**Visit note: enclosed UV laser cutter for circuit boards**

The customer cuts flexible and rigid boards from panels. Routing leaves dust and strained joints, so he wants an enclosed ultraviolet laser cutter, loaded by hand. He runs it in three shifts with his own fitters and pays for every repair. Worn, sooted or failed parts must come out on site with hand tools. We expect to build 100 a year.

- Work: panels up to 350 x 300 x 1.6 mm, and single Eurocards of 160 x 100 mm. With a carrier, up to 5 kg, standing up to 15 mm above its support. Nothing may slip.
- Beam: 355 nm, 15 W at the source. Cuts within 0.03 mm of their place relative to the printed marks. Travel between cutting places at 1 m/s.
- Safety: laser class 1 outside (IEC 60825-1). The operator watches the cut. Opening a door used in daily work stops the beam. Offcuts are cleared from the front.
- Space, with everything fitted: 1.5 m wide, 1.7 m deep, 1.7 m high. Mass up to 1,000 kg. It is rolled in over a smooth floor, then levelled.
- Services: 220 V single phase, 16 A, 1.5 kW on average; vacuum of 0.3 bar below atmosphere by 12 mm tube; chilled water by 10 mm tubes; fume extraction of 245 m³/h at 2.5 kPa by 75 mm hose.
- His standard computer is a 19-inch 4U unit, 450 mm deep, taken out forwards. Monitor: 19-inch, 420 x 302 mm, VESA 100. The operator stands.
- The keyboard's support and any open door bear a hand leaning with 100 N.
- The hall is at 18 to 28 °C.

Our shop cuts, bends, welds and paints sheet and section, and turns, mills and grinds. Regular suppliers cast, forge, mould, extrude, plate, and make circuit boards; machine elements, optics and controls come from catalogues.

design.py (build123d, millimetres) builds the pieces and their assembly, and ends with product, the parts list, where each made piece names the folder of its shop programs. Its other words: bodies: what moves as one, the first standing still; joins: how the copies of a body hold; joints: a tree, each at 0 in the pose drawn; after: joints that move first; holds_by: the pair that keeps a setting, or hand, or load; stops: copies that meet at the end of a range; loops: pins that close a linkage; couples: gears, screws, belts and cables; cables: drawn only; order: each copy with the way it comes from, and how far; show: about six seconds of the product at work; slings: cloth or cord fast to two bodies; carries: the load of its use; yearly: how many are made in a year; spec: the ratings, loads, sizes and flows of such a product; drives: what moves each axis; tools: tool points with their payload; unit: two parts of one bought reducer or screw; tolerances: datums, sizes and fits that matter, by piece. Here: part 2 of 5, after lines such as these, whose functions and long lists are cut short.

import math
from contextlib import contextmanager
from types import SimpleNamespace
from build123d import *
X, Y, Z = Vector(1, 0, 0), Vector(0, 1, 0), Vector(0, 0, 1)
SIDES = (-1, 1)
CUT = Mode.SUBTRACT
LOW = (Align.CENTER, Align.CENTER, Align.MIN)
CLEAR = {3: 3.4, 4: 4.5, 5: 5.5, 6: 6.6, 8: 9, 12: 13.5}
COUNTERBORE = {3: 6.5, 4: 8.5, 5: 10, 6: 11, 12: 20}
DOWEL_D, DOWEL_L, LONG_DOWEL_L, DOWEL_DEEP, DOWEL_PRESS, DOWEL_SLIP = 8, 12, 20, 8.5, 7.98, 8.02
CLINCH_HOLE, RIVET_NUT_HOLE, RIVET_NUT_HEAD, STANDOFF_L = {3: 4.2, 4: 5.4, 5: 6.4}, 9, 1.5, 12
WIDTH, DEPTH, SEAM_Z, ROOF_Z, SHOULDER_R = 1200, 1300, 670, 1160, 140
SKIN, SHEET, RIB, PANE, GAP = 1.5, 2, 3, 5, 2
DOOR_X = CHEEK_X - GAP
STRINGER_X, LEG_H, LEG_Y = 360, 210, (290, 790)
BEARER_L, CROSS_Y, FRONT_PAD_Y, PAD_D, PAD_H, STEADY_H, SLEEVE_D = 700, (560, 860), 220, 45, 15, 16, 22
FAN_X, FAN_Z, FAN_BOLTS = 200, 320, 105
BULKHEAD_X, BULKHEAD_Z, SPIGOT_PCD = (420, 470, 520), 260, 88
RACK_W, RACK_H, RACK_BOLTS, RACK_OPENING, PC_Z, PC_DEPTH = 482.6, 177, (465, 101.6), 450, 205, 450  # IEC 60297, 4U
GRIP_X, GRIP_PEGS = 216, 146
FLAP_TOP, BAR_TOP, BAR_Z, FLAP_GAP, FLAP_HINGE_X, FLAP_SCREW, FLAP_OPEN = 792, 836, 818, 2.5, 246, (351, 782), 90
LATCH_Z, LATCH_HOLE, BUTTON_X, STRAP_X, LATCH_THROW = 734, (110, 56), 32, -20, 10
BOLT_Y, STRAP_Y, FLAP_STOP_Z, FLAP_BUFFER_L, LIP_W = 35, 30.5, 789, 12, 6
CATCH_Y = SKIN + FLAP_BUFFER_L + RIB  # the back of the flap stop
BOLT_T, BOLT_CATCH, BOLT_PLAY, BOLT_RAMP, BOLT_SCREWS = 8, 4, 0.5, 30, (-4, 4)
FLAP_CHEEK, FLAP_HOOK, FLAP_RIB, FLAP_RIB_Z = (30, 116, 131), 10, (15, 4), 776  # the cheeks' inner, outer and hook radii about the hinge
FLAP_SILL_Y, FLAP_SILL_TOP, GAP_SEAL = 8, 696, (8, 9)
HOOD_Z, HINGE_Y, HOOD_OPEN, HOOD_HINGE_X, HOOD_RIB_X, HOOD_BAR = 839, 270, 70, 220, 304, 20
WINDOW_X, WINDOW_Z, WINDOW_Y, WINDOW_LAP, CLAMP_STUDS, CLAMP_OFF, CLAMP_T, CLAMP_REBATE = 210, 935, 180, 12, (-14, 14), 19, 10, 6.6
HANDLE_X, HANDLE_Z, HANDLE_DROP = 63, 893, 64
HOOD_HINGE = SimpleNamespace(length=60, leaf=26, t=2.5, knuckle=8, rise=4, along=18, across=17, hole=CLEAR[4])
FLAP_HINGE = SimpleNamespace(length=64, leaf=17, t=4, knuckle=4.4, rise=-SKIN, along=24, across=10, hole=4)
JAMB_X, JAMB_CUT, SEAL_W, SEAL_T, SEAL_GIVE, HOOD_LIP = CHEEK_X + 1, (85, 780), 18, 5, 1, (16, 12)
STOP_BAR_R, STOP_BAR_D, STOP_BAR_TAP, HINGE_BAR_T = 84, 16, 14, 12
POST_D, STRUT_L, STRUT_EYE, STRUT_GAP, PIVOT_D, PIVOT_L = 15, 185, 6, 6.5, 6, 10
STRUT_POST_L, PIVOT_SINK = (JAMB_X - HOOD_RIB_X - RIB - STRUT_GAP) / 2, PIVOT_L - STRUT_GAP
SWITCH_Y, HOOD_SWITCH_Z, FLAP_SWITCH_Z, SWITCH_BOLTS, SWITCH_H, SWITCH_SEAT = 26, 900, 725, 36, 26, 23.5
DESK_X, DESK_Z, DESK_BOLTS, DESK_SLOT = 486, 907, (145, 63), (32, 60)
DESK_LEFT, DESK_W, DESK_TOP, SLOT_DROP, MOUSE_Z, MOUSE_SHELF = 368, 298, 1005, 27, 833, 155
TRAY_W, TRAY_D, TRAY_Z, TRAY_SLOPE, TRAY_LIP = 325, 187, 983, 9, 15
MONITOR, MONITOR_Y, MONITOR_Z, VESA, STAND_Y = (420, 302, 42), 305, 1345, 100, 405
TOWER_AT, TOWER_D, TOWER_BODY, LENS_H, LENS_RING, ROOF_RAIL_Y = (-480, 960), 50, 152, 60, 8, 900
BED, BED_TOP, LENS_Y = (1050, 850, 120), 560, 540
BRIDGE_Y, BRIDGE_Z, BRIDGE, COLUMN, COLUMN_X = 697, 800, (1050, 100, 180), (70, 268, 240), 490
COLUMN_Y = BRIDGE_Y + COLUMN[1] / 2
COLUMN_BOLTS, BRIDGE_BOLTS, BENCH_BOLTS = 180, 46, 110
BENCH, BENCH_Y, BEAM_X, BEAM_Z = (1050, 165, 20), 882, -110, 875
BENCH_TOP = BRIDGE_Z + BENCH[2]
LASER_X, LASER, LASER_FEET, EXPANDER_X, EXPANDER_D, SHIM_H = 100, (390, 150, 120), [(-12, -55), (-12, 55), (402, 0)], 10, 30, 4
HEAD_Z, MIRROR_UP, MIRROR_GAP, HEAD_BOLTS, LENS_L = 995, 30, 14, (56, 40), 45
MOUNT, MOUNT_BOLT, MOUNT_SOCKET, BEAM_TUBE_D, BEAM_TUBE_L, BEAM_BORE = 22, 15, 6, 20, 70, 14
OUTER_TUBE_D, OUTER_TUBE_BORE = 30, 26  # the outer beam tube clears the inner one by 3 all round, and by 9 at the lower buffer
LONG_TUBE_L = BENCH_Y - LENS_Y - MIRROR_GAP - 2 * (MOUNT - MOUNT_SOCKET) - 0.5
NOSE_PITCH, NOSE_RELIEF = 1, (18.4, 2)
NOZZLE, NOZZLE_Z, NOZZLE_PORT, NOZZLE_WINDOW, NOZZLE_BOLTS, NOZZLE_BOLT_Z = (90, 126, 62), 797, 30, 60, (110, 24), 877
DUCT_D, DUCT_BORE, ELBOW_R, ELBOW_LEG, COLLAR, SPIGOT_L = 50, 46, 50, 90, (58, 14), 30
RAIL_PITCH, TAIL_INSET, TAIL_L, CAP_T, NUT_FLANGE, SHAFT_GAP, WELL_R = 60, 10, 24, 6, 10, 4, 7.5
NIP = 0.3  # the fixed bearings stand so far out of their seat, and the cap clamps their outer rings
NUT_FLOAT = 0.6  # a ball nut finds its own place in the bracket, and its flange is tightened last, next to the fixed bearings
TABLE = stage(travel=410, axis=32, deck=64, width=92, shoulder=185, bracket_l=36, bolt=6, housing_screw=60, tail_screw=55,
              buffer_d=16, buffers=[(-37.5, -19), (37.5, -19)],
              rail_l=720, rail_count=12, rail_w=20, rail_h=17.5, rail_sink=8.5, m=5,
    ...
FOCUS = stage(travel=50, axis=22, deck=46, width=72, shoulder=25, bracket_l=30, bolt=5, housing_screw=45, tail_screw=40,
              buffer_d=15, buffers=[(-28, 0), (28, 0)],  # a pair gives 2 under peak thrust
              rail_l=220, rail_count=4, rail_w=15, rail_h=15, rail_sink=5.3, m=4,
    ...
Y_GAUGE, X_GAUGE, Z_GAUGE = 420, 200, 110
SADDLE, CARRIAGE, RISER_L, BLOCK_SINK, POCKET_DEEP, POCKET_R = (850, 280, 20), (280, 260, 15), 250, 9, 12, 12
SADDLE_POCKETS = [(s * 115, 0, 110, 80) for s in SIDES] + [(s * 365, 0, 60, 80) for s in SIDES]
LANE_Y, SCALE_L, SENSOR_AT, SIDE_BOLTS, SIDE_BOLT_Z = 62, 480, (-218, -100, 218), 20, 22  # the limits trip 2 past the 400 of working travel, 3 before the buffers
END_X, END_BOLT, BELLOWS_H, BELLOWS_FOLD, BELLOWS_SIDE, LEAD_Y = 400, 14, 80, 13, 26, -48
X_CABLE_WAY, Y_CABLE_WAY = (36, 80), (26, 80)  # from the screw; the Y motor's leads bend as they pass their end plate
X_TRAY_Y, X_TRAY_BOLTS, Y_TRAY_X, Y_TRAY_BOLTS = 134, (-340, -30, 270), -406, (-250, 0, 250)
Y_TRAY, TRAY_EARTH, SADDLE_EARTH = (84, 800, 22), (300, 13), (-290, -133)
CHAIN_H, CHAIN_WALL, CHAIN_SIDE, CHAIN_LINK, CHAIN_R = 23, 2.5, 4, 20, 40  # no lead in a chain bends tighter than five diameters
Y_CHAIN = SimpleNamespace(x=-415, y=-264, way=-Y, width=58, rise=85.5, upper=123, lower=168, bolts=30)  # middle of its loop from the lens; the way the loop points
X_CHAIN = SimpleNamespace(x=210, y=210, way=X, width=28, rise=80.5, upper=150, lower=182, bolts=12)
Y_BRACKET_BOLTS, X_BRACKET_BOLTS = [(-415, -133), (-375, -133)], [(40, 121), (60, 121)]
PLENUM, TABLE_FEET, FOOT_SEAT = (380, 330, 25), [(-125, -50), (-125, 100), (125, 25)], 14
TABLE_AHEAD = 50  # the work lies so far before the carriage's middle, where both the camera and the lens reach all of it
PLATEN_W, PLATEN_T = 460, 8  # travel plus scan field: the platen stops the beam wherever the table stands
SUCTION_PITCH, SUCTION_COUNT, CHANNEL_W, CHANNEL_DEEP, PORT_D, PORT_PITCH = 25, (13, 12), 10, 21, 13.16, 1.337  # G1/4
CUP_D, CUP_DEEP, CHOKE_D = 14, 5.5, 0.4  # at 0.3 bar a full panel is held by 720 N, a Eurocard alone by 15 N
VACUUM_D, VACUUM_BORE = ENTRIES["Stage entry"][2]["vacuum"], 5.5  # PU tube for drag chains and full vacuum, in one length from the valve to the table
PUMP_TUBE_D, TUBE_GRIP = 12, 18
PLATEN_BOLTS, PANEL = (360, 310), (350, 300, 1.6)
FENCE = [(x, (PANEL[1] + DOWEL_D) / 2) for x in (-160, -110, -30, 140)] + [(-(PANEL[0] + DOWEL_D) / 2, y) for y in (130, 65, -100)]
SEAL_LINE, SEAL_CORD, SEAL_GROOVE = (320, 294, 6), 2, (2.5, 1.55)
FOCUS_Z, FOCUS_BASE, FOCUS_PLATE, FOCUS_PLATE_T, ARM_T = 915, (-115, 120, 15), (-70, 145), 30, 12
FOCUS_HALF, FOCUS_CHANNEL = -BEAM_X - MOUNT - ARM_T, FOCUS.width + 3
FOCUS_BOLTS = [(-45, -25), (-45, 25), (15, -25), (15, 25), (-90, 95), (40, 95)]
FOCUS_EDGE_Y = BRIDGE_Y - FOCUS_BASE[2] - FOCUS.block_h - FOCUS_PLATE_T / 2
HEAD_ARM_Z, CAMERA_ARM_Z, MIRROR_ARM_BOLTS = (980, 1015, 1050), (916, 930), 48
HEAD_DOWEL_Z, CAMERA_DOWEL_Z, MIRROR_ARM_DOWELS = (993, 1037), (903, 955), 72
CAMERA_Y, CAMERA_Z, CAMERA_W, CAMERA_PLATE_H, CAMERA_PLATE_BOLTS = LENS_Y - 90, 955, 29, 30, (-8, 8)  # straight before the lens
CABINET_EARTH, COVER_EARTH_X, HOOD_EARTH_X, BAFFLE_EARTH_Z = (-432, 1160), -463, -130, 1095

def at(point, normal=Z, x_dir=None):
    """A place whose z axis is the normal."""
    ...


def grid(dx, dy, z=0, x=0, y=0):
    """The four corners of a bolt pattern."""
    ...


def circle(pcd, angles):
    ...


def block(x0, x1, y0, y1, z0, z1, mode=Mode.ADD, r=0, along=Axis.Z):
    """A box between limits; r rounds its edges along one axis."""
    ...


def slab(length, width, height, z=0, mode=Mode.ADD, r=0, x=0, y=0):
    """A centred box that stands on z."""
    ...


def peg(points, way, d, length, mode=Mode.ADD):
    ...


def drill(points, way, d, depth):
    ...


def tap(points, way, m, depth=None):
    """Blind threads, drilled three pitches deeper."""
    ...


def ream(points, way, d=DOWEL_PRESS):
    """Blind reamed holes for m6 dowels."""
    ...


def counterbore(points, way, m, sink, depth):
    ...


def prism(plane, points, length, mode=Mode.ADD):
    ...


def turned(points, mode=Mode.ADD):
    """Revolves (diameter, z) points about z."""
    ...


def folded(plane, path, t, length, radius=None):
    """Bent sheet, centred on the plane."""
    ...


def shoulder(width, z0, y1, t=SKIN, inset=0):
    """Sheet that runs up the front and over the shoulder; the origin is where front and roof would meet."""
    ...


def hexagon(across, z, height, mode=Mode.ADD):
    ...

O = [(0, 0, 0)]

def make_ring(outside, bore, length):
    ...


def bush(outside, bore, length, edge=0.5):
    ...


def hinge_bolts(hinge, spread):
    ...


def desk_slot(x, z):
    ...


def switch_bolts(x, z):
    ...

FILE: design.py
def make_hinge_bar():
    with BuildPart() as part:
        Box(2 * HOOD_RIB_X, HOOD_BAR, HINGE_BAR_T)
        drill([(x, 0, HINGE_BAR_T / 2) for x in hinge_bolts(HOOD_HINGE, HOOD_HINGE_X)], -Z, 4, HINGE_BAR_T)
        drill([(HOOD_EARTH_X, 0, HINGE_BAR_T / 2)], -Z, 5, HINGE_BAR_T)
    return part.part


def make_window():  # violet laser filter
    with BuildPart() as part:
        shoulder(2 * (WINDOW_X + WINDOW_LAP), WINDOW_Z - WINDOW_LAP, WINDOW_Y + WINDOW_LAP, PANE, SKIN)
    return part.part


def make_window_clamp():
    with BuildPart() as part:
        block(-24, 24, -9, CLAMP_OFF - 2, 0, CLAMP_T)
        block(-24, 24, CLAMP_OFF - WINDOW_LAP - 1, CLAMP_OFF, 0, CLAMP_REBATE, CUT)
        drill([(x, 0) for x in CLAMP_STUDS], Z, 7, CLAMP_T)
    return part.part


def make_window_pad():  # at its free thickness
    with BuildPart() as part:
        slab(46, 9, 2, CLAMP_REBATE - 2, y=CLAMP_OFF - 6.5)
    return part.part


def make_handle():
    """Two posts and a drop bail; z points out of the hood, y up."""
    with BuildPart() as part:
        peg([(s * HANDLE_X, 0) for s in SIDES], Z, 17, 22)
        fillet(part.edges().group_by(Axis.Z)[-1], 4)
        with BuildLine() as bail:
            FilletPolyline((-HANDLE_X, 0, 15), (-HANDLE_X, -HANDLE_DROP, 15), (HANDLE_X, -HANDLE_DROP, 15), (HANDLE_X, 0, 15), radius=12)
        with BuildSketch(Plane((-HANDLE_X, 0, 15), X, Y)):
            Circle(4.5)
        sweep(path=bail.line)
        drill([(s * HANDLE_X, 0) for s in SIDES], Z, 5, 10)
    return part.part


def make_handle_grip():
    with BuildPart() as part:
        peg([(-50, -HANDLE_DROP, 15)], X, 23, 100)
        fillet(part.edges().filter_by(GeomType.CIRCLE), 3)
        drill([(-50, -HANDLE_DROP, 15)], X, 9, 100)
    return part.part


def make_hinge_leaf(h, side):
    """The pin runs along x; the fixed leaf (side 1) has the outer knuckles and the pin."""
    third = h.length / 3
    spans = [(-h.length / 2, third - 0.1), (third / 2 + 0.1, third - 0.1)] if side > 0 else [(-third / 2, third)]
    with BuildPart() as part:
        block(-h.length / 2, h.length / 2, side * (h.knuckle / 2 + 0.3), side * h.leaf, 0, h.t)
        for x, length in spans:
            peg([(x, 0, h.rise)], X, h.knuckle, length)
            block(x, x + length, 0, side * (h.knuckle / 2 + 0.3), 0, h.t)
        peg([(-h.length / 2, 0, h.rise)], X, h.knuckle / 2 + 0.06 * (side < 0), h.length, Mode.ADD if side > 0 else CUT)
        drill([(s * h.along, side * h.across) for s in SIDES], Z, h.hole, h.t)
    return part.part


def strut_eye(x, way):
    peg([(x, 0, -STRUT_EYE / 2)], Z, 12, STRUT_EYE)
    block(x, x + way * 13, -4.8, 4.8, -STRUT_EYE / 2, STRUT_EYE / 2)
    peg([(x + way * 13, 0, 0)], X * way, 10.8, 3)
    drill([(x, 0, -STRUT_EYE / 2)], Z, PIVOT_D + 0.1, STRUT_EYE)


def make_strut_tube():
    with BuildPart() as part:
        peg([(16, 0, 0)], X, 15, 90)
        fillet(part.faces().sort_by(Axis.X)[0].edges(), 3)
        fillet(part.faces().sort_by(Axis.X)[-1].edges(), 1.5)
        with Locations(at((97, 0, 0), X)):
            Torus(8.1, 1.2, mode=CUT)
        drill([(106, 0, 0)], -X, 6.2, 84)
        strut_eye(0, 1)
    return part.part


def make_strut_rod():
    """Extended; the origin is the tube's eye."""
    with BuildPart() as part:
        peg([(STRUT_L - 16, 0, 0)], -X, 6, 85)
        strut_eye(STRUT_L, -1)
    return part.part


def make_strut_post():
    with BuildPart() as part:
        bush(POST_D, 5, STRUT_POST_L)
        drill([(0, 0, STRUT_POST_L)], -Z, PIVOT_D + 0.1, PIVOT_SINK)  # the screw's shoulder takes the shear
    return part.part


def make_stop_bar():
    with BuildPart() as part:
        peg(O, Z, STOP_BAR_D, 2 * JAMB_X)
        for s in SIDES:
            tap([(0, 0, JAMB_X + s * JAMB_X)], Z * -s, 6, STOP_BAR_TAP)
    return part.part


def make_shoulder_screw():  # ISO 7379
    with BuildPart() as part:
        turned([(0, -9.5), (5, -9.5), (5, -2.4), (3.9, -2.4), (3.9, 0), (PIVOT_D, 0), (PIVOT_D, PIVOT_L), (10, PIVOT_L), (10, PIVOT_L + 4.5), (0, PIVOT_L + 4.5)])
        hexagon(3, PIVOT_L + 2.1, 3, CUT)
    return part.part


def make_guard_switch():
    with BuildPart() as part:
        slab(22, SWITCH_BOLTS + 16, SWITCH_H, r=3)
        counterbore([(0, s * SWITCH_BOLTS / 2, SWITCH_H) for s in SIDES], -Z, 4, SWITCH_H - SWITCH_SEAT, SWITCH_H)
    return part.part


def make_flap():
    """The origin lies on the hinge line."""
    top = FLAP_TOP - SEAM_Z
    with BuildPart() as part:
        folded(Plane.YZ, [(11, top), (0, top), (0, FLAP_GAP)], SKIN, 2 * DOOR_X)
        block(-LATCH_HOLE[0] / 2, LATCH_HOLE[0] / 2, 0, SKIN, LATCH_Z - SEAM_Z - LATCH_HOLE[1] / 2, LATCH_Z - SEAM_Z + LATCH_HOLE[1] / 2, CUT)
        drill([(x, 0, FLAP_HINGE.across) for x in hinge_bolts(FLAP_HINGE, FLAP_HINGE_X)] + [(s * FLAP_SCREW[0], 0, FLAP_SCREW[1] - SEAM_Z) for s in SIDES], Y, CLEAR[4], SKIN)
    return part.part


def make_flap_cheek():  # carries the open flap by its hook
    """The origin lies on the hinge line."""
    inner, outer, hook = FLAP_CHEEK
    top, root, low = (SKIN, math.sqrt(outer ** 2 - SKIN ** 2)), (math.sqrt(outer ** 2 - CATCH_Y ** 2), -CATCH_Y), -CATCH_Y - FLAP_HOOK
    with BuildPart() as part:
        with BuildSketch(Plane.YZ):
            with BuildLine():
                RadiusArc(top, root, outer)
                Polyline(root, (hook, -CATCH_Y), (hook, low), (outer - 2 * FLAP_HOOK, low), (FLAP_SILL_Y + 2 * RIB, inner), (SKIN, inner), top)
            make_face()
        extrude(amount=RIB, dir=X)
        drill(switch_bolts(0, FLAP_SWITCH_Z - SEAM_Z), X, CLINCH_HOLE[4], RIB)
    return part.part


def make_flap_rib():
    with BuildPart() as part:
        slab(2 * HOOD_RIB_X, *FLAP_RIB)
    return part.part


def make_flap_buffer():
    with BuildPart() as part:
        peg(O, Z, 10, FLAP_BUFFER_L)
        drill(O, Z, 4, 8)
    return part.part


def make_latch_body():
    with BuildPart() as part:
        slab(LATCH_HOLE[0] + 14, LATCH_HOLE[1] + 12, 3, r=3)
        slab(LATCH_HOLE[0] - 0.6, LATCH_HOLE[1] - 0.6, 30, -30, r=2)
        block(-38, BUTTON_X + 14, -16, 16, -20, 3, CUT)
        block(-50, -38, -16, 16, -20, -2, CUT)  # the fingers pull behind this lip
        block(BUTTON_X - 13.1, BUTTON_X + 13.1, -16 - LATCH_THROW, 16, -20, 1, CUT)
        block(BUTTON_X - 10.1, BUTTON_X + 10.1, -8 - LATCH_THROW, 8, -30, -20, CUT)
        drill([(STRAP_X, s * 12, -30) for s in SIDES], Z, 4, 9)
    return part.part


def make_latch_button():
    with BuildPart() as part:
        slab(26, 32, 20.8, -19.9, x=BUTTON_X)
        slab(20, 16, BOLT_Y - 19, -BOLT_Y, x=BUTTON_X)
        slab(20, 18, 13, -12, CUT, 3, BUTTON_X, 3)  # finger ledge
        drill([(BUTTON_X, y, -BOLT_Y) for y in BOLT_SCREWS], Z, 3, 10)
    return part.part


def make_latch_bolt():  # its ramp rides under the flap stop when the flap is pushed shut
    """The origin lies on the flap's face, level with the latch."""
    face, top, back = CATCH_Y + BOLT_PLAY, FLAP_STOP_Z + BOLT_CATCH - LATCH_Z, BOLT_Y + BOLT_T
    heel = top - (back - face - 1) * math.tan(math.radians(BOLT_RAMP))
    with BuildPart() as part:
        prism(Plane.YZ.offset(-BOLT_T / 2), [(BOLT_Y, -10), (back, -10), (back, heel), (face + 1, top), (face, top), (face, top - BOLT_T), (BOLT_Y, heel - BOLT_T)], BOLT_T)
        drill([(0, BOLT_Y, z) for z in BOLT_SCREWS], Y, CLEAR[3], BOLT_T)
    return part.part


def make_latch_strap():  # stands off the latch, so that its screws draw the rim onto the flap
    with BuildPart() as part:
        folded(Plane.YZ, [(34, -SKIN), (34, -STRAP_Y), (-34, -STRAP_Y), (-34, -SKIN)], SHEET, 24)
        drill([(0, s * 12, -STRAP_Y) for s in SIDES], -Z, CLEAR[4], SHEET)
    return part.part


# ---------------------------------------------------------------- operator's station

def make_desk_bracket():
    """The origin is the middle of its width, at the height of the screws' middle."""
    off = DESK_X - DESK_LEFT - DESK_W / 2
    with BuildPart() as part:
        folded(Plane.YZ, [(-MOUSE_SHELF, MOUSE_Z - DESK_Z), (0, MOUSE_Z - DESK_Z), (0, DESK_TOP - DESK_Z)], RIB, DESK_W)
        fillet(part.edges().filter_by(Axis.Z).group_by(Axis.Y)[0], 8)
        drill([(x, 0, z) for x, z, _ in grid(*DESK_BOLTS, x=off)], -Y, CLEAR[5], RIB)
        desk_slot(off, -SLOT_DROP)
    return part.part


def make_keyboard_tray():
    c, s = math.cos(math.radians(TRAY_SLOPE)), math.sin(math.radians(TRAY_SLOPE))
    with BuildPart() as part:
        folded(Plane.YZ, [(-TRAY_D * c - TRAY_LIP * s, TRAY_LIP * c - TRAY_D * s), (-TRAY_D * c, -TRAY_D * s), (0, 0), (0, DESK_TOP - TRAY_Z)], RIB, TRAY_W)
        fillet(part.edges().filter_by(Axis((0, 0, 0), (0, c, s))).sort_by(SortBy.LENGTH)[:2], 6)  # corners of the lip
        drill([(DESK_X - DESK_LEFT - TRAY_W / 2, -26 * c, -26 * s)], Vector(0, -s, c), 16, RIB)
    return part.part


def make_cable_grommet():  # at its free size
    with BuildPart() as part:
        slab(DESK_SLOT[0] + 4, DESK_SLOT[1] + 4, 1, RIB, r=5)
        slab(DESK_SLOT[0] + 0.6, DESK_SLOT[1] + 0.6, SKIN + 2 * RIB, -SKIN - RIB, r=4.3)
        drill([(0, s * 20, RIB + 1) for s in SIDES], -Z, 5, 10)  # the membrane closes round each lead
    return part.part


def make_keyboard():
    with BuildPart() as part:
        prism(Plane.YZ.offset(-158), [(-82, 0), (76, 0), (82, 19), (74, 19), (-82, 12)], 316)
        fillet(part.edges().filter_by(Axis.X), 3.5)
        slab(298, 124, 20, 11, CUT)
    return part.part


def make_keys():
    with BuildPart() as part:
        slab(298, 124, 2, 11)
        slab(133.5, 16.5, 3.5, 13, y=-50)
        with Locations(*[(19.5 * k, 20 * row - 50, 11 + 0.35 * row) for row in range(6) for k in range(-7, 8) if row or abs(k) > 3]):
            Box(16.5, 16.5, 5.5, align=LOW)
    return part.part


def make_mouse():
    with BuildPart() as part:
        for z, x, length, width in ((0, 0, 58, 31), (10, 1, 59, 33), (22, 9, 46, 29), (30, 15, 28, 19), (33, 17, 10, 7)):
            with BuildSketch(Plane((x, 0, z))):
                Ellipse(length, width)
        loft()
        peg([(-30, -3, 18)], Y, 18, 6)
    return part.part


def make_monitor():
    """The face lies on z = 0 and looks toward +z."""
    w, h, d = MONITOR
    with BuildPart() as part:
        slab(w, h, 18, -18, r=6)
        with BuildSketch(Plane.XY.offset(-18)):
            RectangleRounded(w - 60, h - 50, 35)
        extrude(amount=18 - d, taper=45)
        slab(w - 32, h - 38, 4, -4, CUT, y=4)
        slab(w - 20, h - 26, 2, -4, CUT, y=4)
        with BuildSketch(), Locations((0, 10 - h / 2)):  # key panel
            Ellipse(55, 8)
        extrude(amount=1)
        peg([(x, 10 - h / 2, 1) for x in range(-32, 33, 16)], Z, 6, 1)
        drill(grid(VESA, VESA, -d), Z, 4, 10)  # VESA 100
    return part.part


def make_screen():
    with BuildPart() as part:
        slab(MONITOR[0] - 24, MONITOR[1] - 30, 2, -4, y=4)
    return part.part


def make_monitor_stand():
    back, middle = MONITOR_Y + MONITOR[2] - STAND_Y, MONITOR_Z - ROOF_Z
    with BuildPart() as part:
        folded(Plane.YZ, [(back, middle + VESA / 2 + 12), (back, 0), (70, 0)], RIB, DESK_BOLTS[0] + 25)
        fillet(part.edges().filter_by(Axis.Y).group_by(Axis.Z)[-1] + part.edges().filter_by(Axis.Z).group_by(Axis.Y)[-1], 8)
        drill(grid(*DESK_BOLTS), Z, CLEAR[5], RIB)
        slab(*DESK_SLOT, RIB, 0, CUT, 4, y=SLOT_DROP)
        drill([(x, back, z) for x, z, _ in grid(VESA, VESA, y=middle)], Y, CLEAR[4], RIB)  # VESA 100
    return part.part


def make_tower():
    with BuildPart() as part:
        turned([(0, -14), (22, -14), (22, 0), (60, 0), (60, 6), (36, 14), (36, 88), (TOWER_D, 94), (TOWER_D, TOWER_BODY), (20, TOWER_BODY),
                (20, TOWER_BODY + 3 * LENS_H + 2 * LENS_RING), (0, TOWER_BODY + 3 * LENS_H + 2 * LENS_RING)])
        peg([(0, 0, TOWER_BODY + LENS_H + k * (LENS_H + LENS_RING)) for k in (0, 1)], Z, TOWER_D, LENS_RING)
        peg([(0, 0, TOWER_BODY + 3 * LENS_H + 2 * LENS_RING)], Z, TOWER_D, 2)
        peg([(0, -22, 74)], Y, 18, 44)  # knuckle of the folding foot
    return part.part


def make_computer():
    """The ears seat on z = 0; the case runs back along -z."""
    with BuildPart() as part:
        slab(430, RACK_H, PC_DEPTH, -PC_DEPTH)
        slab(RACK_W, RACK_H, 3, r=4)
        slab(408, RACK_H - 4, 12, 3, r=4)
        drill(grid(*RACK_BOLTS) + [(s * RACK_BOLTS[0] / 2, 0) for s in SIDES], Z, 7, 3)
        drill(grid(2 * GRIP_X, GRIP_PEGS), Z, 4, 3)
        slab(396, 150, 3, 8, CUT, y=-6)
        prism(Plane.XY.offset(11), [(-34, 52), (21, 52), (69, -39), (-34, -39)], 4, CUT)
        prism(Plane.XY.offset(11), [(75, 52), (135, 52), (135, -39), (124, -39)], 4, CUT)
        block(-190, 190, -76, -59, 11, 15, CUT)
        block(-71, -69, -59, 86, 14, 15, CUT)  # edge of the drive door
        with Locations((-135, 33, 11), (-135, -18, 11)), GridLocations(5, 1, 21, 1):
            Box(2, 42, 4, align=LOW, mode=CUT)
        block(98, 160, -70, -58, 11, 14)
        block(-191, -75, -69, -65, 11, 14)  # slat in the air slot
        peg([(43, 52, 15)], Z, 16, 5)  # door lock
        slab(3, 13, 8, 20, x=43, y=52)
        for s in SIDES:
            prism(Plane.YZ.offset(s * GRIP_X - 5), [(-82, 3), (-82, 32), (-70, 44), (70, 44), (82, 32), (82, 3), (76, 3), (76, 29), (67, 38), (-67, 38), (-76, 29), (-76, 3)], 10)
        fillet([e for e in part.edges().filter_by(Axis.X) if e.center().Z > 28.5], 9)
    return part.part


def make_computer_pane():
    with BuildPart() as part:
        slab(396, 150, 3, 8, y=-6)
    return part.part


def make_computer_grip():
    with BuildPart() as part:
        prism(Plane.YZ.offset(-5), [(-76, 3), (-76, 29), (-67, 38), (67, 38), (76, 29), (76, 3), (70, 3), (70, 25), (64, 31), (-64, 31), (-70, 25), (-70, 3)], 10)
        fillet([e for e in part.edges().filter_by(Axis.X) if e.center().Z > 20], 9)
        peg([(0, s * GRIP_PEGS / 2, 0) for s in SIDES], Z, 4, 3)
    return part.part


def make_stop_button():
    with BuildPart() as part:
        turned([(0, -47), (20, -47), (20, -13), (22, -13), (22, 0), (60, 0), (60, 1), (29.5, 1), (29.5, 11), (20, 11), (20, 7), (24, 7), (24, 4), (0, 4)])
    return part.part


def make_stop_head():
    with BuildPart() as part:
        turned([(0, 4), (24, 4), (24, 7), (20, 7), (20, 20), (40, 22), (40, 34), (30, 39), (0, 39)])
    return part.part


def make_reset_button():
    with BuildPart() as part:
        turned([(0, -47), (20, -47), (20, -13), (22, -13), (22, 0), (29.5, 0), (29.5, 11), (23, 11), (23, 13), (0, 13)])
    return part.part


def make_isolator():
    with BuildPart() as part:
        turned([(0, -50), (20, -50), (20, -13), (22, -13), (22, 0), (52, 0), (52, 20), (0, 20)])
        slab(64, 64, 6, r=5)
        slab(12, 50, 14, 20, r=4)
    return part.part


def make_gland(bore):
    with BuildPart() as part:
        turned([(bore, -14), (20, -14), (20, 0), (22, 0), (22, 20), (16, 25), (bore, 25)])
        hexagon(24, 0, 6)
        drill(O, Z, bore, 6)
    return part.part


def make_exhaust_spigot():  # for a 75 extractor hose
    with BuildPart() as part:
        turned([(DUCT_BORE, -SPIGOT_L), (DUCT_D - 2, -SPIGOT_L), (DUCT_D, 1 - SPIGOT_L), (DUCT_D, 0), (98, 0), (98, 8), (75, 8), (75, 44), (73, 45), (69, 45), (DUCT_BORE, 0)])
        drill(circle(SPIGOT_PCD, range(45, 360, 90)), Z, 4, 8)
    return part.part


def make_hose_nipple():
    with BuildPart() as part:
        turned([(0, -5), (5, -5), (5, 12), (4, 14), (0, 14)])
        hexagon(8, 0, 4)
        drill([(0, 0, -5)], Z, 2.5, 19)
    return part.part


def make_fan():
    with BuildPart() as part:
        slab(120, 120, 25, r=6)
        drill(O, Z, 115, 25)
        peg([(0, 0, 2)], Z, 42, 23)
        with Locations((0, 0, 23.5)), PolarLocations(39, 4, 45):
            Box(40, 5, 3)
        with Locations((0, 0, 11)), PolarLocations(36, 7):
            Box(36, 22, 1.5, rotation=(40, 0, 0))
        drill(grid(FAN_BOLTS, FAN_BOLTS), Z, 4.3, 25)
    return part.part


# ---------------------------------------------------------------- linear axes

def rail_section(s, play):
    w, waist, h = s.rail_w / 2 + play, 0.365 * s.rail_w + play, s.rail_h
    half = [(w, -play), (w, 0.45 * h), (waist, 0.58 * h), (waist, 0.68 * h), (w, 0.8 * h), (w, h + play)]
    return half + [(-y, z) for y, z in half[::-1]]


def make_rail(s):
    with BuildPart() as part:
        prism(Plane.YZ.offset(-s.rail_l / 2), rail_section(s, 0), s.rail_l)
        counterbore([(x, 0, s.rail_h) for x in s.rail_holes], -Z, s.m, s.rail_sink, s.rail_h)
    return part.part


def make_block(s):
    with BuildPart() as part:
        slab(s.block_steel, s.block_w, s.block_h - s.block_gap, s.block_gap)
        slab(s.block_l, s.block_w - 1.5, s.block_h - s.block_gap - 1.5, s.block_gap)  # end caps and wipers
        prism(Plane.YZ.offset(-s.block_l / 2), rail_section(s, 0.05), s.block_l, CUT)
        drill(grid(*s.block_bolts, s.block_h), -Z, s.m, s.m + 1.5)
    return part.part


def make_ball_screw(s):
    """The shoulder of the fixed bearings lies on z = 0."""
    end, seat, tail = -s.journal_l - s.drive_l, s.thread + s.tail_w, s.tail + 0.006  # k5
    with BuildPart() as part:
        turned([(0, end), (s.drive - 1, end), (s.drive, end + 0.5), (s.drive, -s.journal_l), (s.journal, -s.journal_l), (s.journal, 0), (s.screw_d, 0), (s.screw_d, s.thread),
                (tail, s.thread), (tail, seat), (s.groove, seat), (s.groove, seat + s.clip + 0.1), (s.tail, seat + s.clip + 0.1), (s.tail, seat + 3), (s.tail - 1, seat + 3.5), (0, seat + 3.5)])
    return part.part


def nut_bolts(s):
    return circle(s.nut_pcd, (s.nut_angle, 180 - s.nut_angle, 180 + s.nut_angle, -s.nut_angle))


def motor_bolts(s):
    return circle(s.motor_pcd, range(45, 360, 90))


def round_axis(s, x, points):
    """A bolt pattern about the screw's axis, on the face at x."""
    return [(x, p[0], s.axis + p[1]) for p in points]


def make_ball_nut(s):
    with BuildPart() as part:
        turned([(s.screw_d, -NUT_FLANGE), (s.flange_d, -NUT_FLANGE), (s.flange_d, 0), (s.nut_d - 0.04, 0), (s.nut_d - 0.04, s.nut_l - NUT_FLANGE), (s.screw_d, s.nut_l - NUT_FLANGE)])
        Box(s.flange_d + 2, s.flange_flat, 2 * s.nut_l, mode=Mode.INTERSECT)
        drill(nut_bolts(s), -Z, CLEAR[s.m], NUT_FLANGE)
    return part.part


def make_inner_ring(bore, outside, width):
    return make_ring(bore + 0.32 * (outside - bore), bore, width)


def make_outer_ring(bore, outside, width):
    return make_ring(outside, bore + 0.32 * (outside - bore) + 0.1, width)


def make_lock_nut(s):
    with BuildPart() as part:
        bush(s.journal + 9, s.journal, 8)
        with Locations((0, 0, 4)), PolarLocations(s.journal / 2 + 4.5, 4):
            Box(3, 3, 8, mode=CUT)
    return part.part


def make_circlip(s):  # DIN 471
    with BuildPart() as part:
        turned([(s.groove, 0), (s.tail + 3.5, 0), (s.tail + 3.5, s.clip), (s.groove, s.clip)])
        block(0, s.tail, -1, 1, 0, s.clip, CUT)
    return part.part


def clamp_screws(s):
    return [(0.34 * s.coupling_d, s.coupling_d / 10, s.coupling_l / 2 + side * (s.coupling_l / 4 + 2)) for side in SIDES]


def make_coupling(s):
    d, middle = s.coupling_d, s.coupling_l / 2
    with BuildPart() as part:
        turned([(0, 0), (d, 0), (d, middle - 4), (d - 4, middle - 4), (d - 4, middle + 4), (d, middle + 4), (d, s.coupling_l), (0, s.coupling_l)])
        drill(O, Z, s.drive, middle)
        drill([(0, 0, middle)], Z, s.shaft, middle)
        for z in (0, middle + 4):  # slits of the clamping hubs
            block(0, d, -0.5, 0.5, z, z + middle - 4, CUT)
        drill(clamp_screws(s), Y, 1.5 * s.m, d)
        drill(clamp_screws(s), -Y, CLEAR[s.m - 1], d / 10)
        drill(clamp_screws(s), -Y, s.m - 1, d)
    return part.part


def make_servo(s):
    """The flange seats on z = 0; the shaft points to -z."""
    with BuildPart() as part:
        slab(s.motor, s.motor, s.motor_l - 6, 6)
        chamfer(part.edges().filter_by(Axis.Z), s.motor - (s.motor_pcd - 2 * s.m) / math.sqrt(2))
        slab(s.motor, s.motor, 6, r=3)
        peg(O, -Z, s.pilot - 0.03, 2.5)
        drill(motor_bolts(s), Z, CLEAR[s.m], 6)
        turned([(0, -2.5), (s.shaft + 0.1, -2.5), (s.shaft + 0.1, 13.9), (s.motor / 2 + 0.6, 13.9), (s.motor / 2 + 0.6, 60.1), (s.shaft + 0.1, 60.1), (s.shaft + 0.1, 91), (0, 91)], CUT)
        block(-s.motor / 2, -s.motor * 0.92, -s.motor / 5, s.motor / 5, s.motor_l - 42, s.motor_l - 12)  # keyed sockets for power and encoder
    return part.part


def make_servo_rotor(s):
    with BuildPart() as part:
        turned([(0, -s.shaft_l), (s.shaft - 1, -s.shaft_l), (s.shaft, 0.5 - s.shaft_l), (s.shaft, 14), (s.motor / 2, 14), (s.motor / 2, 60), (s.shaft, 60), (s.shaft, 90), (0, 90)])
    return part.part


def seat(point, way, d, depth):
    """An H7 bore with a lead-in."""
    drill([point], way, d, depth)
    with Locations(at(point, way)):
        Cone(d / 2 + 0.4, d / 2, 0.4, align=LOW, mode=CUT)


def housing_feet(s, z=0):
    return [(x, side * s.bolt_y, z) for x in s.housing_bolts for side in SIDES]


def housing_dowels(s, z=0):
    return [(sum(s.housing_bolts) / 2, side * s.bolt_y, z) for side in SIDES]


def make_drive_housing(s):
    """Carries the fixed bearings and the motor; the mouth of the bearings' seat is x = 0."""
    with BuildPart() as part:
        block(0, s.housing_l, -s.width / 2, s.width / 2, 0, s.housing_h)
        block(*s.well[:2], -s.well[2], s.well[2], s.axis - s.well[2], s.housing_h, CUT, WELL_R)
        seat((0, 0, s.axis), X, s.bearing_od, 2 * s.bearing_w - NIP)
        drill([(0, 0, s.axis)], X, s.bearing_od - 4, s.well[0] + 10)
        seat((s.housing_l, 0, s.axis), -X, s.pilot, 4)
        drill([(s.housing_l, 0, s.axis)], -X, s.coupling_d + 2, 20)
        tap(round_axis(s, 0, grid(s.cap_bolts, s.cap_bolts) + s.buffers), X, 4, 12)
        tap(round_axis(s, s.housing_l, motor_bolts(s)), -X, s.m, 12)
        counterbore(housing_feet(s, s.housing_h), -Z, s.bolt, s.housing_h - s.housing_screw + 2 * s.bolt, s.housing_h)
        ream(housing_dowels(s), Z, DOWEL_SLIP)
    return part.part


def make_bearing_cap(s):
    with BuildPart() as part:
        slab(s.cap, s.cap, CAP_T, r=4)
        drill(O, Z, s.bearing_od - 5, CAP_T)
        drill(grid(s.cap_bolts, s.cap_bolts), Z, CLEAR[4], CAP_T)
    return part.part


def make_bearing_spacer(s):
    with BuildPart() as part:
        bush(s.journal + 4.5, s.journal + 0.1, s.spacer_l, 0.3)
    return part.part


def tail_feet(s, z=0):
    return [(-TAIL_L / 2 - 4, side * s.tail_bolt_y, z) for side in SIDES]


def tail_dowels(s):
    """They take the buffers' blow."""
    return [(-TAIL_L / 2 - 4, y) for y, _ in s.buffers] if s is TABLE else []

def make_tail_housing(s):
    with BuildPart() as part:
        block(-TAIL_L, 0, -s.width / 2, s.width / 2, 0, s.tail_h)
        seat((0, 0, s.axis), -X, s.tail_od, TAIL_INSET + s.tail_w + 1)  # the bearing floats
        drill([(0, 0, s.axis)], -X, s.tail_od - 6, TAIL_L)
        tap(round_axis(s, 0, s.buffers), -X, 4, 7.5)
        if s is TABLE:
            drill(round_axis(s, 0, nut_bolts(s)), -X, COUNTERBORE[s.m], s.m + 1)  # room for the nut's screw heads while the buffers give
            ream(tail_dowels(s), Z, DOWEL_SLIP)
        counterbore(tail_feet(s, s.tail_h), -Z, s.bolt, s.tail_h - s.tail_screw + 2 * s.bolt, s.tail_h)
    return part.part


def bracket_bolts(s, z, x=0):
    return grid(s.bracket_l - 16, 2 * s.bolt_y, z, x)


def side_bolts(side, off=0, x=0):
    return [(x + a * SIDE_BOLTS / 2, side * (TABLE.width / 2 + off), SIDE_BOLT_Z) for a in SIDES]


def make_nut_bracket(s):
    with BuildPart() as part:
        slab(s.bracket_l, s.width, s.deck - 4, 4)
        seat((-s.bracket_l / 2, 0, s.axis), X, s.nut_d + NUT_FLOAT, s.bracket_l)
        tap(round_axis(s, -s.bracket_l / 2, nut_bolts(s)), X, s.m, 12)
        tap(bracket_bolts(s, s.deck), -Z, s.bolt)
        for side in SIDES if s is TABLE else ():
            tap(side_bolts(side), Y * -side, 3)
    return part.part


def make_table_drive_housing():
    return make_drive_housing(TABLE)


def make_focus_drive_housing():
    return make_drive_housing(FOCUS)


def make_table_bearing_cap():
    return make_bearing_cap(TABLE)


def make_focus_bearing_cap():
    return make_bearing_cap(FOCUS)


def make_table_bearing_spacer():
    return make_bearing_spacer(TABLE)


def make_focus_bearing_spacer():
    return make_bearing_spacer(FOCUS)


def make_table_tail_housing():
    return make_tail_housing(TABLE)


def make_focus_tail_housing():
    return make_tail_housing(FOCUS)


def make_table_nut_bracket():
    return make_nut_bracket(TABLE)


def make_focus_nut_bracket():
    return make_nut_bracket(FOCUS)


def make_buffer(s):
    with BuildPart() as part:
        turned([(0, -6), (4, -6), (4, 0), (s.buffer_d, 0), (s.buffer_d, s.buffer_l - 2), (s.buffer_d - 3, s.buffer_l), (0, s.buffer_l)])
    return part.part


def block_bolts(s, gauge, z):
    return [p for x, y in sorted({p[:2] for p in grid(2 * s.block_at, gauge)}) for p in grid(*s.block_bolts, z, x, y)]


def make_riser():
    with BuildPart() as part:
        slab(RISER_L, TABLE.block_w, TABLE.deck - TABLE.block_h, r=3)
        drill(block_bolts(TABLE, 0, 0), Z, CLEAR[5], TABLE.deck - TABLE.block_h)
    return part.part


def scale_bolts(x=0, y=0, z=0):
    return [(x + k * (SCALE_L / 2 - 10), y, z) for k in SIDES]


def make_scale():
    with BuildPart() as part:
        slab(SCALE_L, 18, 8)
        slab(SCALE_L - 40, 8, 1, 7.5, CUT)
        counterbore(scale_bolts(z=8), -Z, 4, 4.5, 8)
    return part.part


def make_read_head():
    with BuildPart() as part:
        block(-17, 17, -TABLE.width / 2 - 24, -TABLE.width / 2, 9, 29, r=2, along=Axis.Y)
        drill(side_bolts(-1), -Y, CLEAR[3], 24)
    return part.part


def make_flag():
    with BuildPart() as part:
        folded(Plane.YZ, [(TABLE.width / 2, 29), (TABLE.width / 2, 9.5), (LANE_Y + 8, 9.5)], SHEET, 32)
        drill(side_bolts(1), Y, CLEAR[3], SHEET)
    return part.part


def make_limit_sensor():
    with BuildPart() as part:
        slab(30, 12, 8, r=1.5)
        counterbore([(s * 8, 0, 8) for s in SIDES], -Z, 3, 4, 8)
    return part.part


def stage_threads(s, gauge):
    """The threads that an axis needs in the face that carries it, by size."""
    holes = {m: [] for m in (3, 4, 5, 6)}
    holes[s.m] += [(x, side * gauge / 2) for x in s.rail_holes for side in SIDES]
    holes[s.bolt] += [(s.shoulder + x, y) for x, y, _ in housing_feet(s)] + [(s.tail_face + x, y) for x, y, _ in tail_feet(s)]
    if s is TABLE:
        holes[3] += [(s.nut_at + x + side * 8, LANE_Y) for x in SENSOR_AT for side in SIDES]
        holes[4] += [p[:2] for p in scale_bolts(s.nut_at, -LANE_Y) + grid(2 * (END_X + END_BOLT), gauge)]
    return {m: spots for m, spots in holes.items() if spots}


def datum_pins(s, gauge):
    return [(side * (s.rail_l / 2 - 50), (gauge + s.rail_w + DOWEL_D) / 2) for side in SIDES]


def stage_dowels(s, gauge):
    return datum_pins(s, gauge) + [(s.shoulder + x, y) for x, y, _ in housing_dowels(s)] + [(s.tail_face + x, y) for x, y in tail_dowels(s)]


def make_end_plate(gauge, way):
    with BuildPart() as part:
        folded(Plane.XZ, [(0, BELLOWS_H), (0, 0), (END_BOLT + 8, 0)], SHEET, gauge + 2 * BELLOWS_SIDE)
        drill([(END_BOLT, s * gauge / 2) for s in SIDES], Z, CLEAR[4], SHEET)
        for s in SIDES:  # cable ways
            block(0, SHEET, s * way[0], s * way[1], 12, 50, CUT, 6, Axis.X)
    return part.part


def make_y_end_plate():
    return make_end_plate(Y_GAUGE, Y_CABLE_WAY)


def make_x_end_plate():
    return make_end_plate(X_GAUGE, X_CABLE_WAY)


def make_bellows(gauge, folds=20):
    """A pleated hood between the moving plate and an end plate."""
    length = END_X - CARRIAGE[0] / 2
    with BuildPart() as part:
        for wall, mode in ((0, Mode.ADD), (1.5, CUT)):
            insets = [wall + BELLOWS_FOLD * (k % 2) for k in range(2 * folds + 1)]
            half = gauge / 2 + BELLOWS_SIDE
            rims = [Wire.make_polygon([(k * length / 2 / folds, y, z) for y, z in ((i - half, 5 - wall), (half - i, 5 - wall), (half - i, BELLOWS_H - i), (i - half, BELLOWS_H - i))])
                    for k, i in enumerate(insets)]
            add(Solid.make_loft(rims, ruled=True), mode=mode)
    return part.part


def deck_holes(gauge, high, turn):
    """Counterbores for the blocks and the nut bracket of the axis below."""
    counterbore([Vector(p).rotate(Axis.Z, turn) for p in block_bolts(TABLE, gauge, high)], -Z, 5, BLOCK_SINK, high)
    counterbore([Vector(p).rotate(Axis.Z, turn) for p in bracket_bolts(TABLE, high, TABLE.nut_at)], -Z, 6, 7, high)


def make_saddle():
    """In the X axis' own directions."""
    top = SADDLE[2]
    with BuildPart() as part:
        slab(*SADDLE, r=6)
        for x, y, length, width in SADDLE_POCKETS:
            slab(length, width, POCKET_DEEP, top - POCKET_DEEP, CUT, POCKET_R, x, y)
        deck_holes(Y_GAUGE, top, -90)
        for m, spots in stage_threads(TABLE, X_GAUGE).items():
            tap([(x, y, top) for x, y in spots], -Z, m, min(2 * m + 3, 14))
        tap([(-x, -X_TRAY_Y, top) for x in X_TRAY_BOLTS] + [(-x, -y, top) for x, y in Y_BRACKET_BOLTS], -Z, 4)
        tap([(-SADDLE_EARTH[0], -SADDLE_EARTH[1], top)], -Z, 5, 13)
        ream([(x, y, top) for x, y in stage_dowels(TABLE, X_GAUGE)], -Z)
    return part.part


def make_carriage():
    with BuildPart() as part:
        slab(*CARRIAGE, r=3)
        deck_holes(X_GAUGE, CARRIAGE[2], 180)
        drill([(x, y - TABLE_AHEAD) for x, y in TABLE_FEET], Z, 6, CARRIAGE[2])
        drill(X_BRACKET_BOLTS, Z, 4, CARRIAGE[2])
    return part.part


def make_shim():  # faced to the height that levels the table or the laser
    with BuildPart() as part:
        bush(19, CLEAR[6], SHIM_H, 0.3)
    return part.part


def channel_rows():
    return [(k - (SUCTION_COUNT[1] - 1) / 2) * SUCTION_PITCH for k in range(SUCTION_COUNT[1])]


def platen_bolts(z):
    return grid(*PLATEN_BOLTS, z) + grid(PLATEN_BOLTS[0] / 3, PLATEN_BOLTS[1], z)


def make_plenum():
    top, rows = PLENUM[2], channel_rows()
    with BuildPart() as part:
        slab(*PLENUM, r=6)
        with BuildSketch(Plane.XY.offset(top)):
            with Locations(*[(0, y) for y in rows]):
                SlotCenterToCenter((SUCTION_COUNT[0] - 1) * SUCTION_PITCH, CHANNEL_W)
            Rectangle(CHANNEL_W, rows[-1] - rows[0])
        extrude(amount=-CHANNEL_DEEP, mode=CUT)
        with BuildSketch(Plane.XY.offset(top)):
            for s, mode in ((1, Mode.ADD), (-1, CUT)):
                RectangleRounded(SEAL_LINE[0] + s * SEAL_GROOVE[0], SEAL_LINE[1] + s * SEAL_GROOVE[0], SEAL_LINE[2] + s * SEAL_GROOVE[0] / 2, mode=mode)
        extrude(amount=-SEAL_GROOVE[1], mode=CUT)
        counterbore([(x, y, top) for x, y in TABLE_FEET], -Z, 6, top - FOOT_SEAT, top)
        tap(platen_bolts(top), -Z, 4)
        drill([(0, PLENUM[1] / 2, top / 2)], -Y, PORT_D, 12)
        drill([(0, PLENUM[1] / 2, top / 2)], -Y, 11.8, PLENUM[1] / 2 - rows[-1])
    return part.part


def make_platen_seal():  # at its free thickness
    with BuildPart() as part:
        with BuildSketch(Plane.XY.offset(SEAL_CORD / 2), mode=Mode.PRIVATE) as line:
            RectangleRounded(*SEAL_LINE)
        path = line.sketch.wire()
        with BuildSketch(Plane(path @ 0, z_dir=path % 0)):
            Circle(SEAL_CORD / 2)
        sweep(path=path)
    return part.part


def make_platen():  # a wear plate: eight screws change it, and the plenum keeps the level
    """The origin lies under the middle of the work."""
    with BuildPart() as part:
        slab(PLATEN_W, PLATEN_W, PLATEN_T, r=6, y=TABLE_AHEAD)
        with Locations((0, 0, PLATEN_T)), GridLocations(SUCTION_PITCH, SUCTION_PITCH, *SUCTION_COUNT):
            CounterBoreHole(CHOKE_D / 2, CUP_D / 2, CUP_DEEP)  # each cup has its own choke, so that open ones bleed little
        counterbore(platen_bolts(PLATEN_T), -Z, 4, 4.5, PLATEN_T)
        drill(FENCE, Z, DOWEL_PRESS, PLATEN_T)
    return part.part


def make_vacuum_fitting():
    with BuildPart() as part:
        turned([(0, -9), (PORT_D, -9), (PORT_D, 0), (18, 0), (18, 24), (0, 24)])
        hexagon(19, 0, 7)
        drill([(0, 0, -9)], Z, VACUUM_BORE, 33)
        drill([(0, 0, 24)], -Z, VACUUM_D, TUBE_GRIP)
    return part.part


def make_vacuum_union():  # its outer socket takes the pump's wider tube
    with BuildPart() as part:
        add(make_gland(VACUUM_D))
        drill([(0, 0, 25)], -Z, PUMP_TUBE_D, TUBE_GRIP)
    return part.part


def make_work_panel():
    with BuildPart() as part:
        slab(*PANEL, r=3)
    return part.part


def chain_bolts(c, run):
    """The two screws at the end of a chain's run, from the lens."""
    return [tuple(Vector(c.x, c.y) - c.way * (run - CHAIN_LINK / 2) + Z.cross(c.way) * (s * c.bolts / 2))[:2] for s in SIDES]


def make_chain_end(c):
    """The end bracket of a drag chain, to which the cables are tied; the links leave along +x."""
    with BuildPart() as part:
        slab(CHAIN_LINK, c.width, CHAIN_H)
        fillet(part.edges().filter_by(Axis.Y).group_by(Axis.Z)[-1], 8)
        slab(CHAIN_LINK, c.width - 2 * CHAIN_SIDE, CHAIN_H, CHAIN_WALL, CUT)
        drill([(0, s * c.bolts / 2) for s in SIDES], Z, CLEAR[4], CHAIN_WALL)
    return part.part


def make_chain_bracket(c, bolts):
    """Carries a chain's moving end."""
    ends = chain_bolts(c, c.upper)
    xs, ys = zip(*ends, *bolts)
    with BuildPart() as part:
        block(min(xs) - 10, max(xs) + 10, min(ys) - 10, max(ys) + 6.5, -RIB, 0, r=3)
        drill(ends, -Z, CLINCH_HOLE[4], RIB)
        drill(bolts, -Z, CLEAR[4], RIB)
    return part.part


def make_y_chain_bracket():
    return make_chain_bracket(Y_CHAIN, Y_BRACKET_BOLTS)


def make_x_chain_bracket():
    return make_chain_bracket(X_CHAIN, X_BRACKET_BOLTS)


def y_tray_bolts():
    return [(Y_TRAY_X + 27, y) for y in Y_TRAY_BOLTS]


def make_x_tray():
    with BuildPart() as part:
        folded(Plane.YZ.offset(-30), [(-6, 0), (96, 0), (96, 25)], SKIN, 700)
        drill([(x, 0) for x in X_TRAY_BOLTS], Z, CLEAR[4], SKIN)
        drill([(x, y - X_TRAY_Y) for x, y in chain_bolts(X_CHAIN, X_CHAIN.lower)], Z, CLINCH_HOLE[4], SKIN)
    return part.part


def make_y_tray():
    width, length, high = Y_TRAY
    with BuildPart() as part:
        folded(Plane.XZ, [(-width / 2, high), (-width / 2, 0), (width / 2, 0), (width / 2, high)], SKIN, length)
        drill([(x - Y_TRAY_X, y) for x, y in y_tray_bolts() + chain_bolts(Y_CHAIN, Y_CHAIN.lower)], Z, CLEAR[4], SKIN)
        drill([(width / 2, *TRAY_EARTH)], -X, CLEAR[5], SKIN)
    return part.part


def make_focus_base():
    """Its face lies on z = 0."""
    x0, x1, t = FOCUS_BASE
    with BuildPart() as part:
        block(x0, x1, -FOCUS_HALF, MOUNT - BEAM_X, -t, 0, r=3)
        for m, spots in stage_threads(FOCUS, Z_GAUGE).items():
            drill(spots, -Z, m, t)
        ream(stage_dowels(FOCUS, Z_GAUGE), -Z)
        counterbore(FOCUS_BOLTS, -Z, 6, 7, t)
        drill([(BEAM_Z - FOCUS_Z, -BEAM_X)], -Z, BEAM_TUBE_D + 2, t)
        tap([(BEAM_Z - FOCUS_Z + s * MIRROR_ARM_BOLTS / 2, MOUNT - BEAM_X, -t / 2) for s in SIDES], -Y, 5, 15)
        ream([(BEAM_Z - FOCUS_Z + s * MIRROR_ARM_DOWELS / 2, MOUNT - BEAM_X, -t / 2) for s in SIDES], -Y)
    return part.part


def make_focus_plate():
    """Its back, which seats on the blocks, lies on z = 0."""
    with BuildPart() as part:
        block(*FOCUS_PLATE, -FOCUS_HALF, FOCUS_HALF, 0, FOCUS_PLATE_T, r=3)
        block(*FOCUS_PLATE, -FOCUS_CHANNEL / 2, FOCUS_CHANNEL / 2, 0, FOCUS.deck - FOCUS.block_h, CUT)
        counterbore(block_bolts(FOCUS, Z_GAUGE, FOCUS_PLATE_T), -Z, 4, BLOCK_SINK, FOCUS_PLATE_T)
        counterbore(bracket_bolts(FOCUS, FOCUS_PLATE_T, FOCUS.nut_at), -Z, 5, 6, FOCUS_PLATE_T)
        for side, bolts, dowels in ((1, HEAD_ARM_Z, HEAD_DOWEL_Z), (-1, CAMERA_ARM_Z, CAMERA_DOWEL_Z)):
            tap([(z - FOCUS_Z, side * FOCUS_HALF, FOCUS_PLATE_T / 2) for z in bolts], Y * -side, 5, 15)
            ream([(z - FOCUS_Z, side * FOCUS_HALF, FOCUS_PLATE_T / 2) for z in dowels], Y * -side)
        tap(grid(*NOZZLE_BOLTS[::-1], FOCUS_PLATE_T, NOZZLE_BOLT_Z - FOCUS_Z), -Z, 5, 15)
        across, _, along = clamp_screws(FOCUS)[1]
        drill([(FOCUS.coupling_at + along - FOCUS.travel / 2, across)], Z, 12, FOCUS_PLATE_T)  # with the head up, a key frees the motor's shaft through here
    return part.part


# ---------------------------------------------------------------- granite and optics

def bed_inserts():
    """(size, mouth, direction, depth) of each bonded insert; the top is z = 0."""
    top = [(m, (-y, x, 0), -Z, 15) for m, spots in stage_threads(TABLE, Y_GAUGE).items() for x, y in spots]
    top += [(4, (x, y, 0), -Z, 15) for x, y in y_tray_bolts() + chain_bolts(Y_CHAIN, Y_CHAIN.lower)]
    return top + [(12, (x, y - LENS_Y, -BED[2]), Z, 30) for x, y in bed_pads()]


def bed_pads():
    return [(-STRINGER_X, FRONT_PAD_Y), (STRINGER_X, FRONT_PAD_Y), (0, CROSS_Y[1])]


def column_inserts():
    return [hole for s in SIDES for hole in ((12, (0, s * COLUMN_BOLTS / 2, 0), Z, 30),
                                             (12, (0, BRIDGE_Y + BRIDGE[1] / 2 - COLUMN_Y + s * BRIDGE_BOLTS / 2, COLUMN[2]), -Z, 30),
                                             (6, (0, BENCH_Y - COLUMN_Y + s * BENCH_BOLTS / 2, COLUMN[2]), -Z, 15))]


def bridge_inserts():
    return [(6, (-y, -BRIDGE[1] / 2, FOCUS_Z + x - BRIDGE_Z), Y, 15) for x, y in FOCUS_BOLTS]


def inserts(holes):
    add([Solid.make_cylinder(m / 2, depth, Plane(mouth, z_dir=way)) for m, mouth, way, depth in holes], mode=CUT)


def make_granite_bed():
    with BuildPart() as part:
        slab(*BED, -BED[2])
        chamfer(part.edges(), 2)
        inserts(bed_inserts())
        drill([(-y, x) for x, y in stage_dowels(TABLE, Y_GAUGE)], -Z, DOWEL_D + 0.05, DOWEL_DEEP)
        counterbore(grid(2 * COLUMN_X, COLUMN_BOLTS, -BED[2], y=COLUMN_Y - LENS_Y), Z, 12, 44, BED[2])
    return part.part


def make_granite_column():
    with BuildPart() as part:
        slab(*COLUMN)
        chamfer(part.edges(), 2)
        inserts(column_inserts())
    return part.part


def make_granite_beam():
    with BuildPart() as part:
        slab(*BRIDGE)
        chamfer(part.edges(), 2)
        inserts(bridge_inserts())
        counterbore(grid(2 * COLUMN_X, BRIDGE_BOLTS, BRIDGE[2]), -Z, 12, 24, BRIDGE[2])
        drill([(BEAM_X, -BRIDGE[1] / 2, BEAM_Z - BRIDGE_Z)], Y, 30, BRIDGE[1])
    return part.part


def bench_posts(z):
    return [(x, s * 16, z) for x in (BEAM_X, EXPANDER_X) for s in SIDES]


def make_bench():
    with BuildPart() as part:
        slab(*BENCH, r=6)
        counterbore(grid(2 * COLUMN_X, BENCH_BOLTS, BENCH[2]), -Z, 6, 7, BENCH[2])
        drill([(LASER_X + x, y) for x, y in LASER_FEET], Z, 6, BENCH[2])
        drill(bench_posts(0), Z, CLEAR[5], BENCH[2])
    return part.part


def mount_bolts(z):
    return [(s * MOUNT_BOLT, -s * MOUNT_BOLT, z) for s in SIDES]


def make_mirror_post():
    high = BEAM_Z - MOUNT - BENCH_TOP
    with BuildPart() as part:
        slab(2 * MOUNT + 4, 2 * MOUNT + 4, high, r=3)
        tap([(0, s * 16, 0) for s in SIDES], Z, 5)
        tap([(x, -y, z) for x, y, z in mount_bolts(high)], -Z, 4, 13)
    return part.part


def make_expander_holder():
    axis = BEAM_Z - BENCH_TOP
    with BuildPart() as part:
        slab(24, 48, axis + 23)
        seat((12, 0, axis), -X, EXPANDER_D, 24)
        tap([(0, s * 16, 0) for s in SIDES], Z, 5)
        drill([(0, 0, axis + 23)], -Z, 4, 12)
    return part.part


def make_expander():
    near = BEAM_X + MOUNT + BEAM_TUBE_L - EXPANDER_X
    with BuildPart() as part:
        turned([(BEAM_TUBE_D + 0.2, near - 4), (EXPANDER_D - 0.04, near - 4), (EXPANDER_D - 0.04, 12), (34, 12), (34, 30), (26, 30), (26, 48), (8, 48), (BEAM_BORE, near + 1), (BEAM_TUBE_D + 0.2, near + 1)])
    return part.part


def make_laser():
    """The origin lies under the beam's exit."""
    beam = BEAM_Z - BENCH_TOP - SHIM_H
    with BuildPart() as part:
        block(0, LASER[0], -LASER[1] / 2, LASER[1] / 2, 0, LASER[2], r=6, along=Axis.X)
        for x, y in LASER_FEET:
            slab(26, 24, 12, x=x, y=y)
        drill(LASER_FEET, Z, CLEAR[6], 12)
        drill([(0, 0, beam)], X, 8, 10)
        drill([(0, s * 18, beam + 18) for s in SIDES], X, 4, 12)
        peg([(x, LASER[1] / 2, 40) for x in (250, 280, 320, 350)], Y, 16, 8)  # power, control, coolant in and out
    return part.part


def make_shutter():
    with BuildPart() as part:
        slab(50, 50, 40, r=4)
        drill(O, Z, 8, 40)
        drill([(s * 18, 18) for s in SIDES], Z, CLEAR[4], 40)
    return part.part


MIRROR_BACK = Vector(-1, -1, 0).normalized()


def make_mirror_mount():
    """The beam turns at the origin, between the threaded port on +x and the plain one on +y."""
    with BuildPart() as part:
        prism(Plane.XY.offset(-MOUNT), [(MOUNT, MOUNT), (-MOUNT, MOUNT), (-MOUNT, 8), (8, -MOUNT), (MOUNT, -MOUNT)], 2 * MOUNT)
        peg([MIRROR_BACK * 9 + Vector(s * 8, -s * 8, s * 13) for s in SIDES], MIRROR_BACK, 9, 12)  # lockable tilt screws
        for way, d in ((X, BEAM_TUBE_D), (Y, BEAM_TUBE_D + 0.2)):
            drill([way * -4], way, BEAM_BORE + way.X, MOUNT + 4)
            drill([way * MOUNT], -way, d, MOUNT_SOCKET + way.X)
        drill([MIRROR_BACK * -1], MIRROR_BACK, 22, 6)
        drill(mount_bolts(-MOUNT), Z, CLEAR[4], 2 * MOUNT)
        drill([(MOUNT_BOLT, MOUNT, s * MOUNT_BOLT) for s in SIDES], -Y, 4, 10)
    return part.part


def make_turning_mirror():
    with BuildPart() as part:
        peg(O, MIRROR_BACK, 22, 5)
    return part.part


def tube_nose():
    """An M20 x 1 spigot with its relief, below z = 0."""
    d, w = NOSE_RELIEF
    return [(BEAM_BORE, -MOUNT_SOCKET), (BEAM_TUBE_D - 1.4, -MOUNT_SOCKET), (BEAM_TUBE_D, 0.7 - MOUNT_SOCKET), (BEAM_TUBE_D, -w), (d, -w), (d, 0)]


def make_inner_tube():
    with BuildPart() as part:
        turned(tube_nose() + [(24, 0), (24, 2), (BEAM_TUBE_D - 0.2, 2), (BEAM_TUBE_D - 0.2, BEAM_TUBE_L - 1), (BEAM_TUBE_D - 1.2, BEAM_TUBE_L), (BEAM_BORE, BEAM_TUBE_L)])
    return part.part


def make_outer_tube():
    with BuildPart() as part:
        turned(tube_nose() + [(OUTER_TUBE_D, 0), (OUTER_TUBE_D, BEAM_TUBE_L), (OUTER_TUBE_BORE, BEAM_TUBE_L), (OUTER_TUBE_BORE, 2), (BEAM_BORE, 2)])
    return part.part


def make_long_tube():
    return make_ring(BEAM_TUBE_D, BEAM_TUBE_D - 4, LONG_TUBE_L)


def make_mirror_arm():
    """The second mirror is at the origin; x points up and y back."""
    edge = BRIDGE_Y - FOCUS_BASE[2] / 2 - LENS_Y - MIRROR_GAP
    with BuildPart() as part:
        block(-45, 45, -24, edge + 7, 0, ARM_T, r=3)
        drill(mount_bolts(0), Z, 4, ARM_T)
        drill([(s * MIRROR_ARM_BOLTS / 2, edge) for s in SIDES], Z, CLEAR[5], ARM_T)
        drill([(s * MIRROR_ARM_DOWELS / 2, edge) for s in SIDES], Z, DOWEL_SLIP, ARM_T)
    return part.part


def head_arm_bolts(z, heights=HEAD_ARM_Z):
    return [(FOCUS_EDGE_Y - LENS_Y - MIRROR_GAP, high - HEAD_Z - MIRROR_UP, z) for high in heights]


def make_head_arm():
    """The beam passes at the origin; x points back and y up; the scan head seats on z = 0."""
    with BuildPart() as part:
        block(-37, head_arm_bolts(0)[0][0] + 14, -55, 40, -ARM_T, 0, r=3)
        drill(O, -Z, BEAM_BORE, ARM_T)
        drill(grid(*HEAD_BOLTS) + head_arm_bolts(0), -Z, CLEAR[5], ARM_T)
        drill(head_arm_bolts(0, HEAD_DOWEL_Z), -Z, DOWEL_SLIP, ARM_T)
        counterbore([(s * MOUNT_BOLT, -MOUNT_BOLT) for s in SIDES], -Z, 4, 4.5, ARM_T)
    return part.part


def camera_arm_bolts(z, heights=CAMERA_ARM_Z):
    return [(FOCUS_EDGE_Y - CAMERA_Y, high - CAMERA_Z, z) for high in heights]


def camera_plate_bolts(z):
    return [((CAMERA_W + ARM_T) / 2, high, z) for high in CAMERA_PLATE_BOLTS]


def make_camera_arm():
    """The origin lies beside the camera; x points back and y up."""
    with BuildPart() as part:
        block(CAMERA_W / 2 - 2, FOCUS_EDGE_Y - CAMERA_Y + 14, -61, CAMERA_PLATE_H / 2 + 1, 0, ARM_T, r=3)
        drill(camera_arm_bolts(0) + camera_plate_bolts(0), Z, CLEAR[5], ARM_T)
        drill(camera_arm_bolts(0, CAMERA_DOWEL_Z), Z, DOWEL_SLIP, ARM_T)
    return part.part
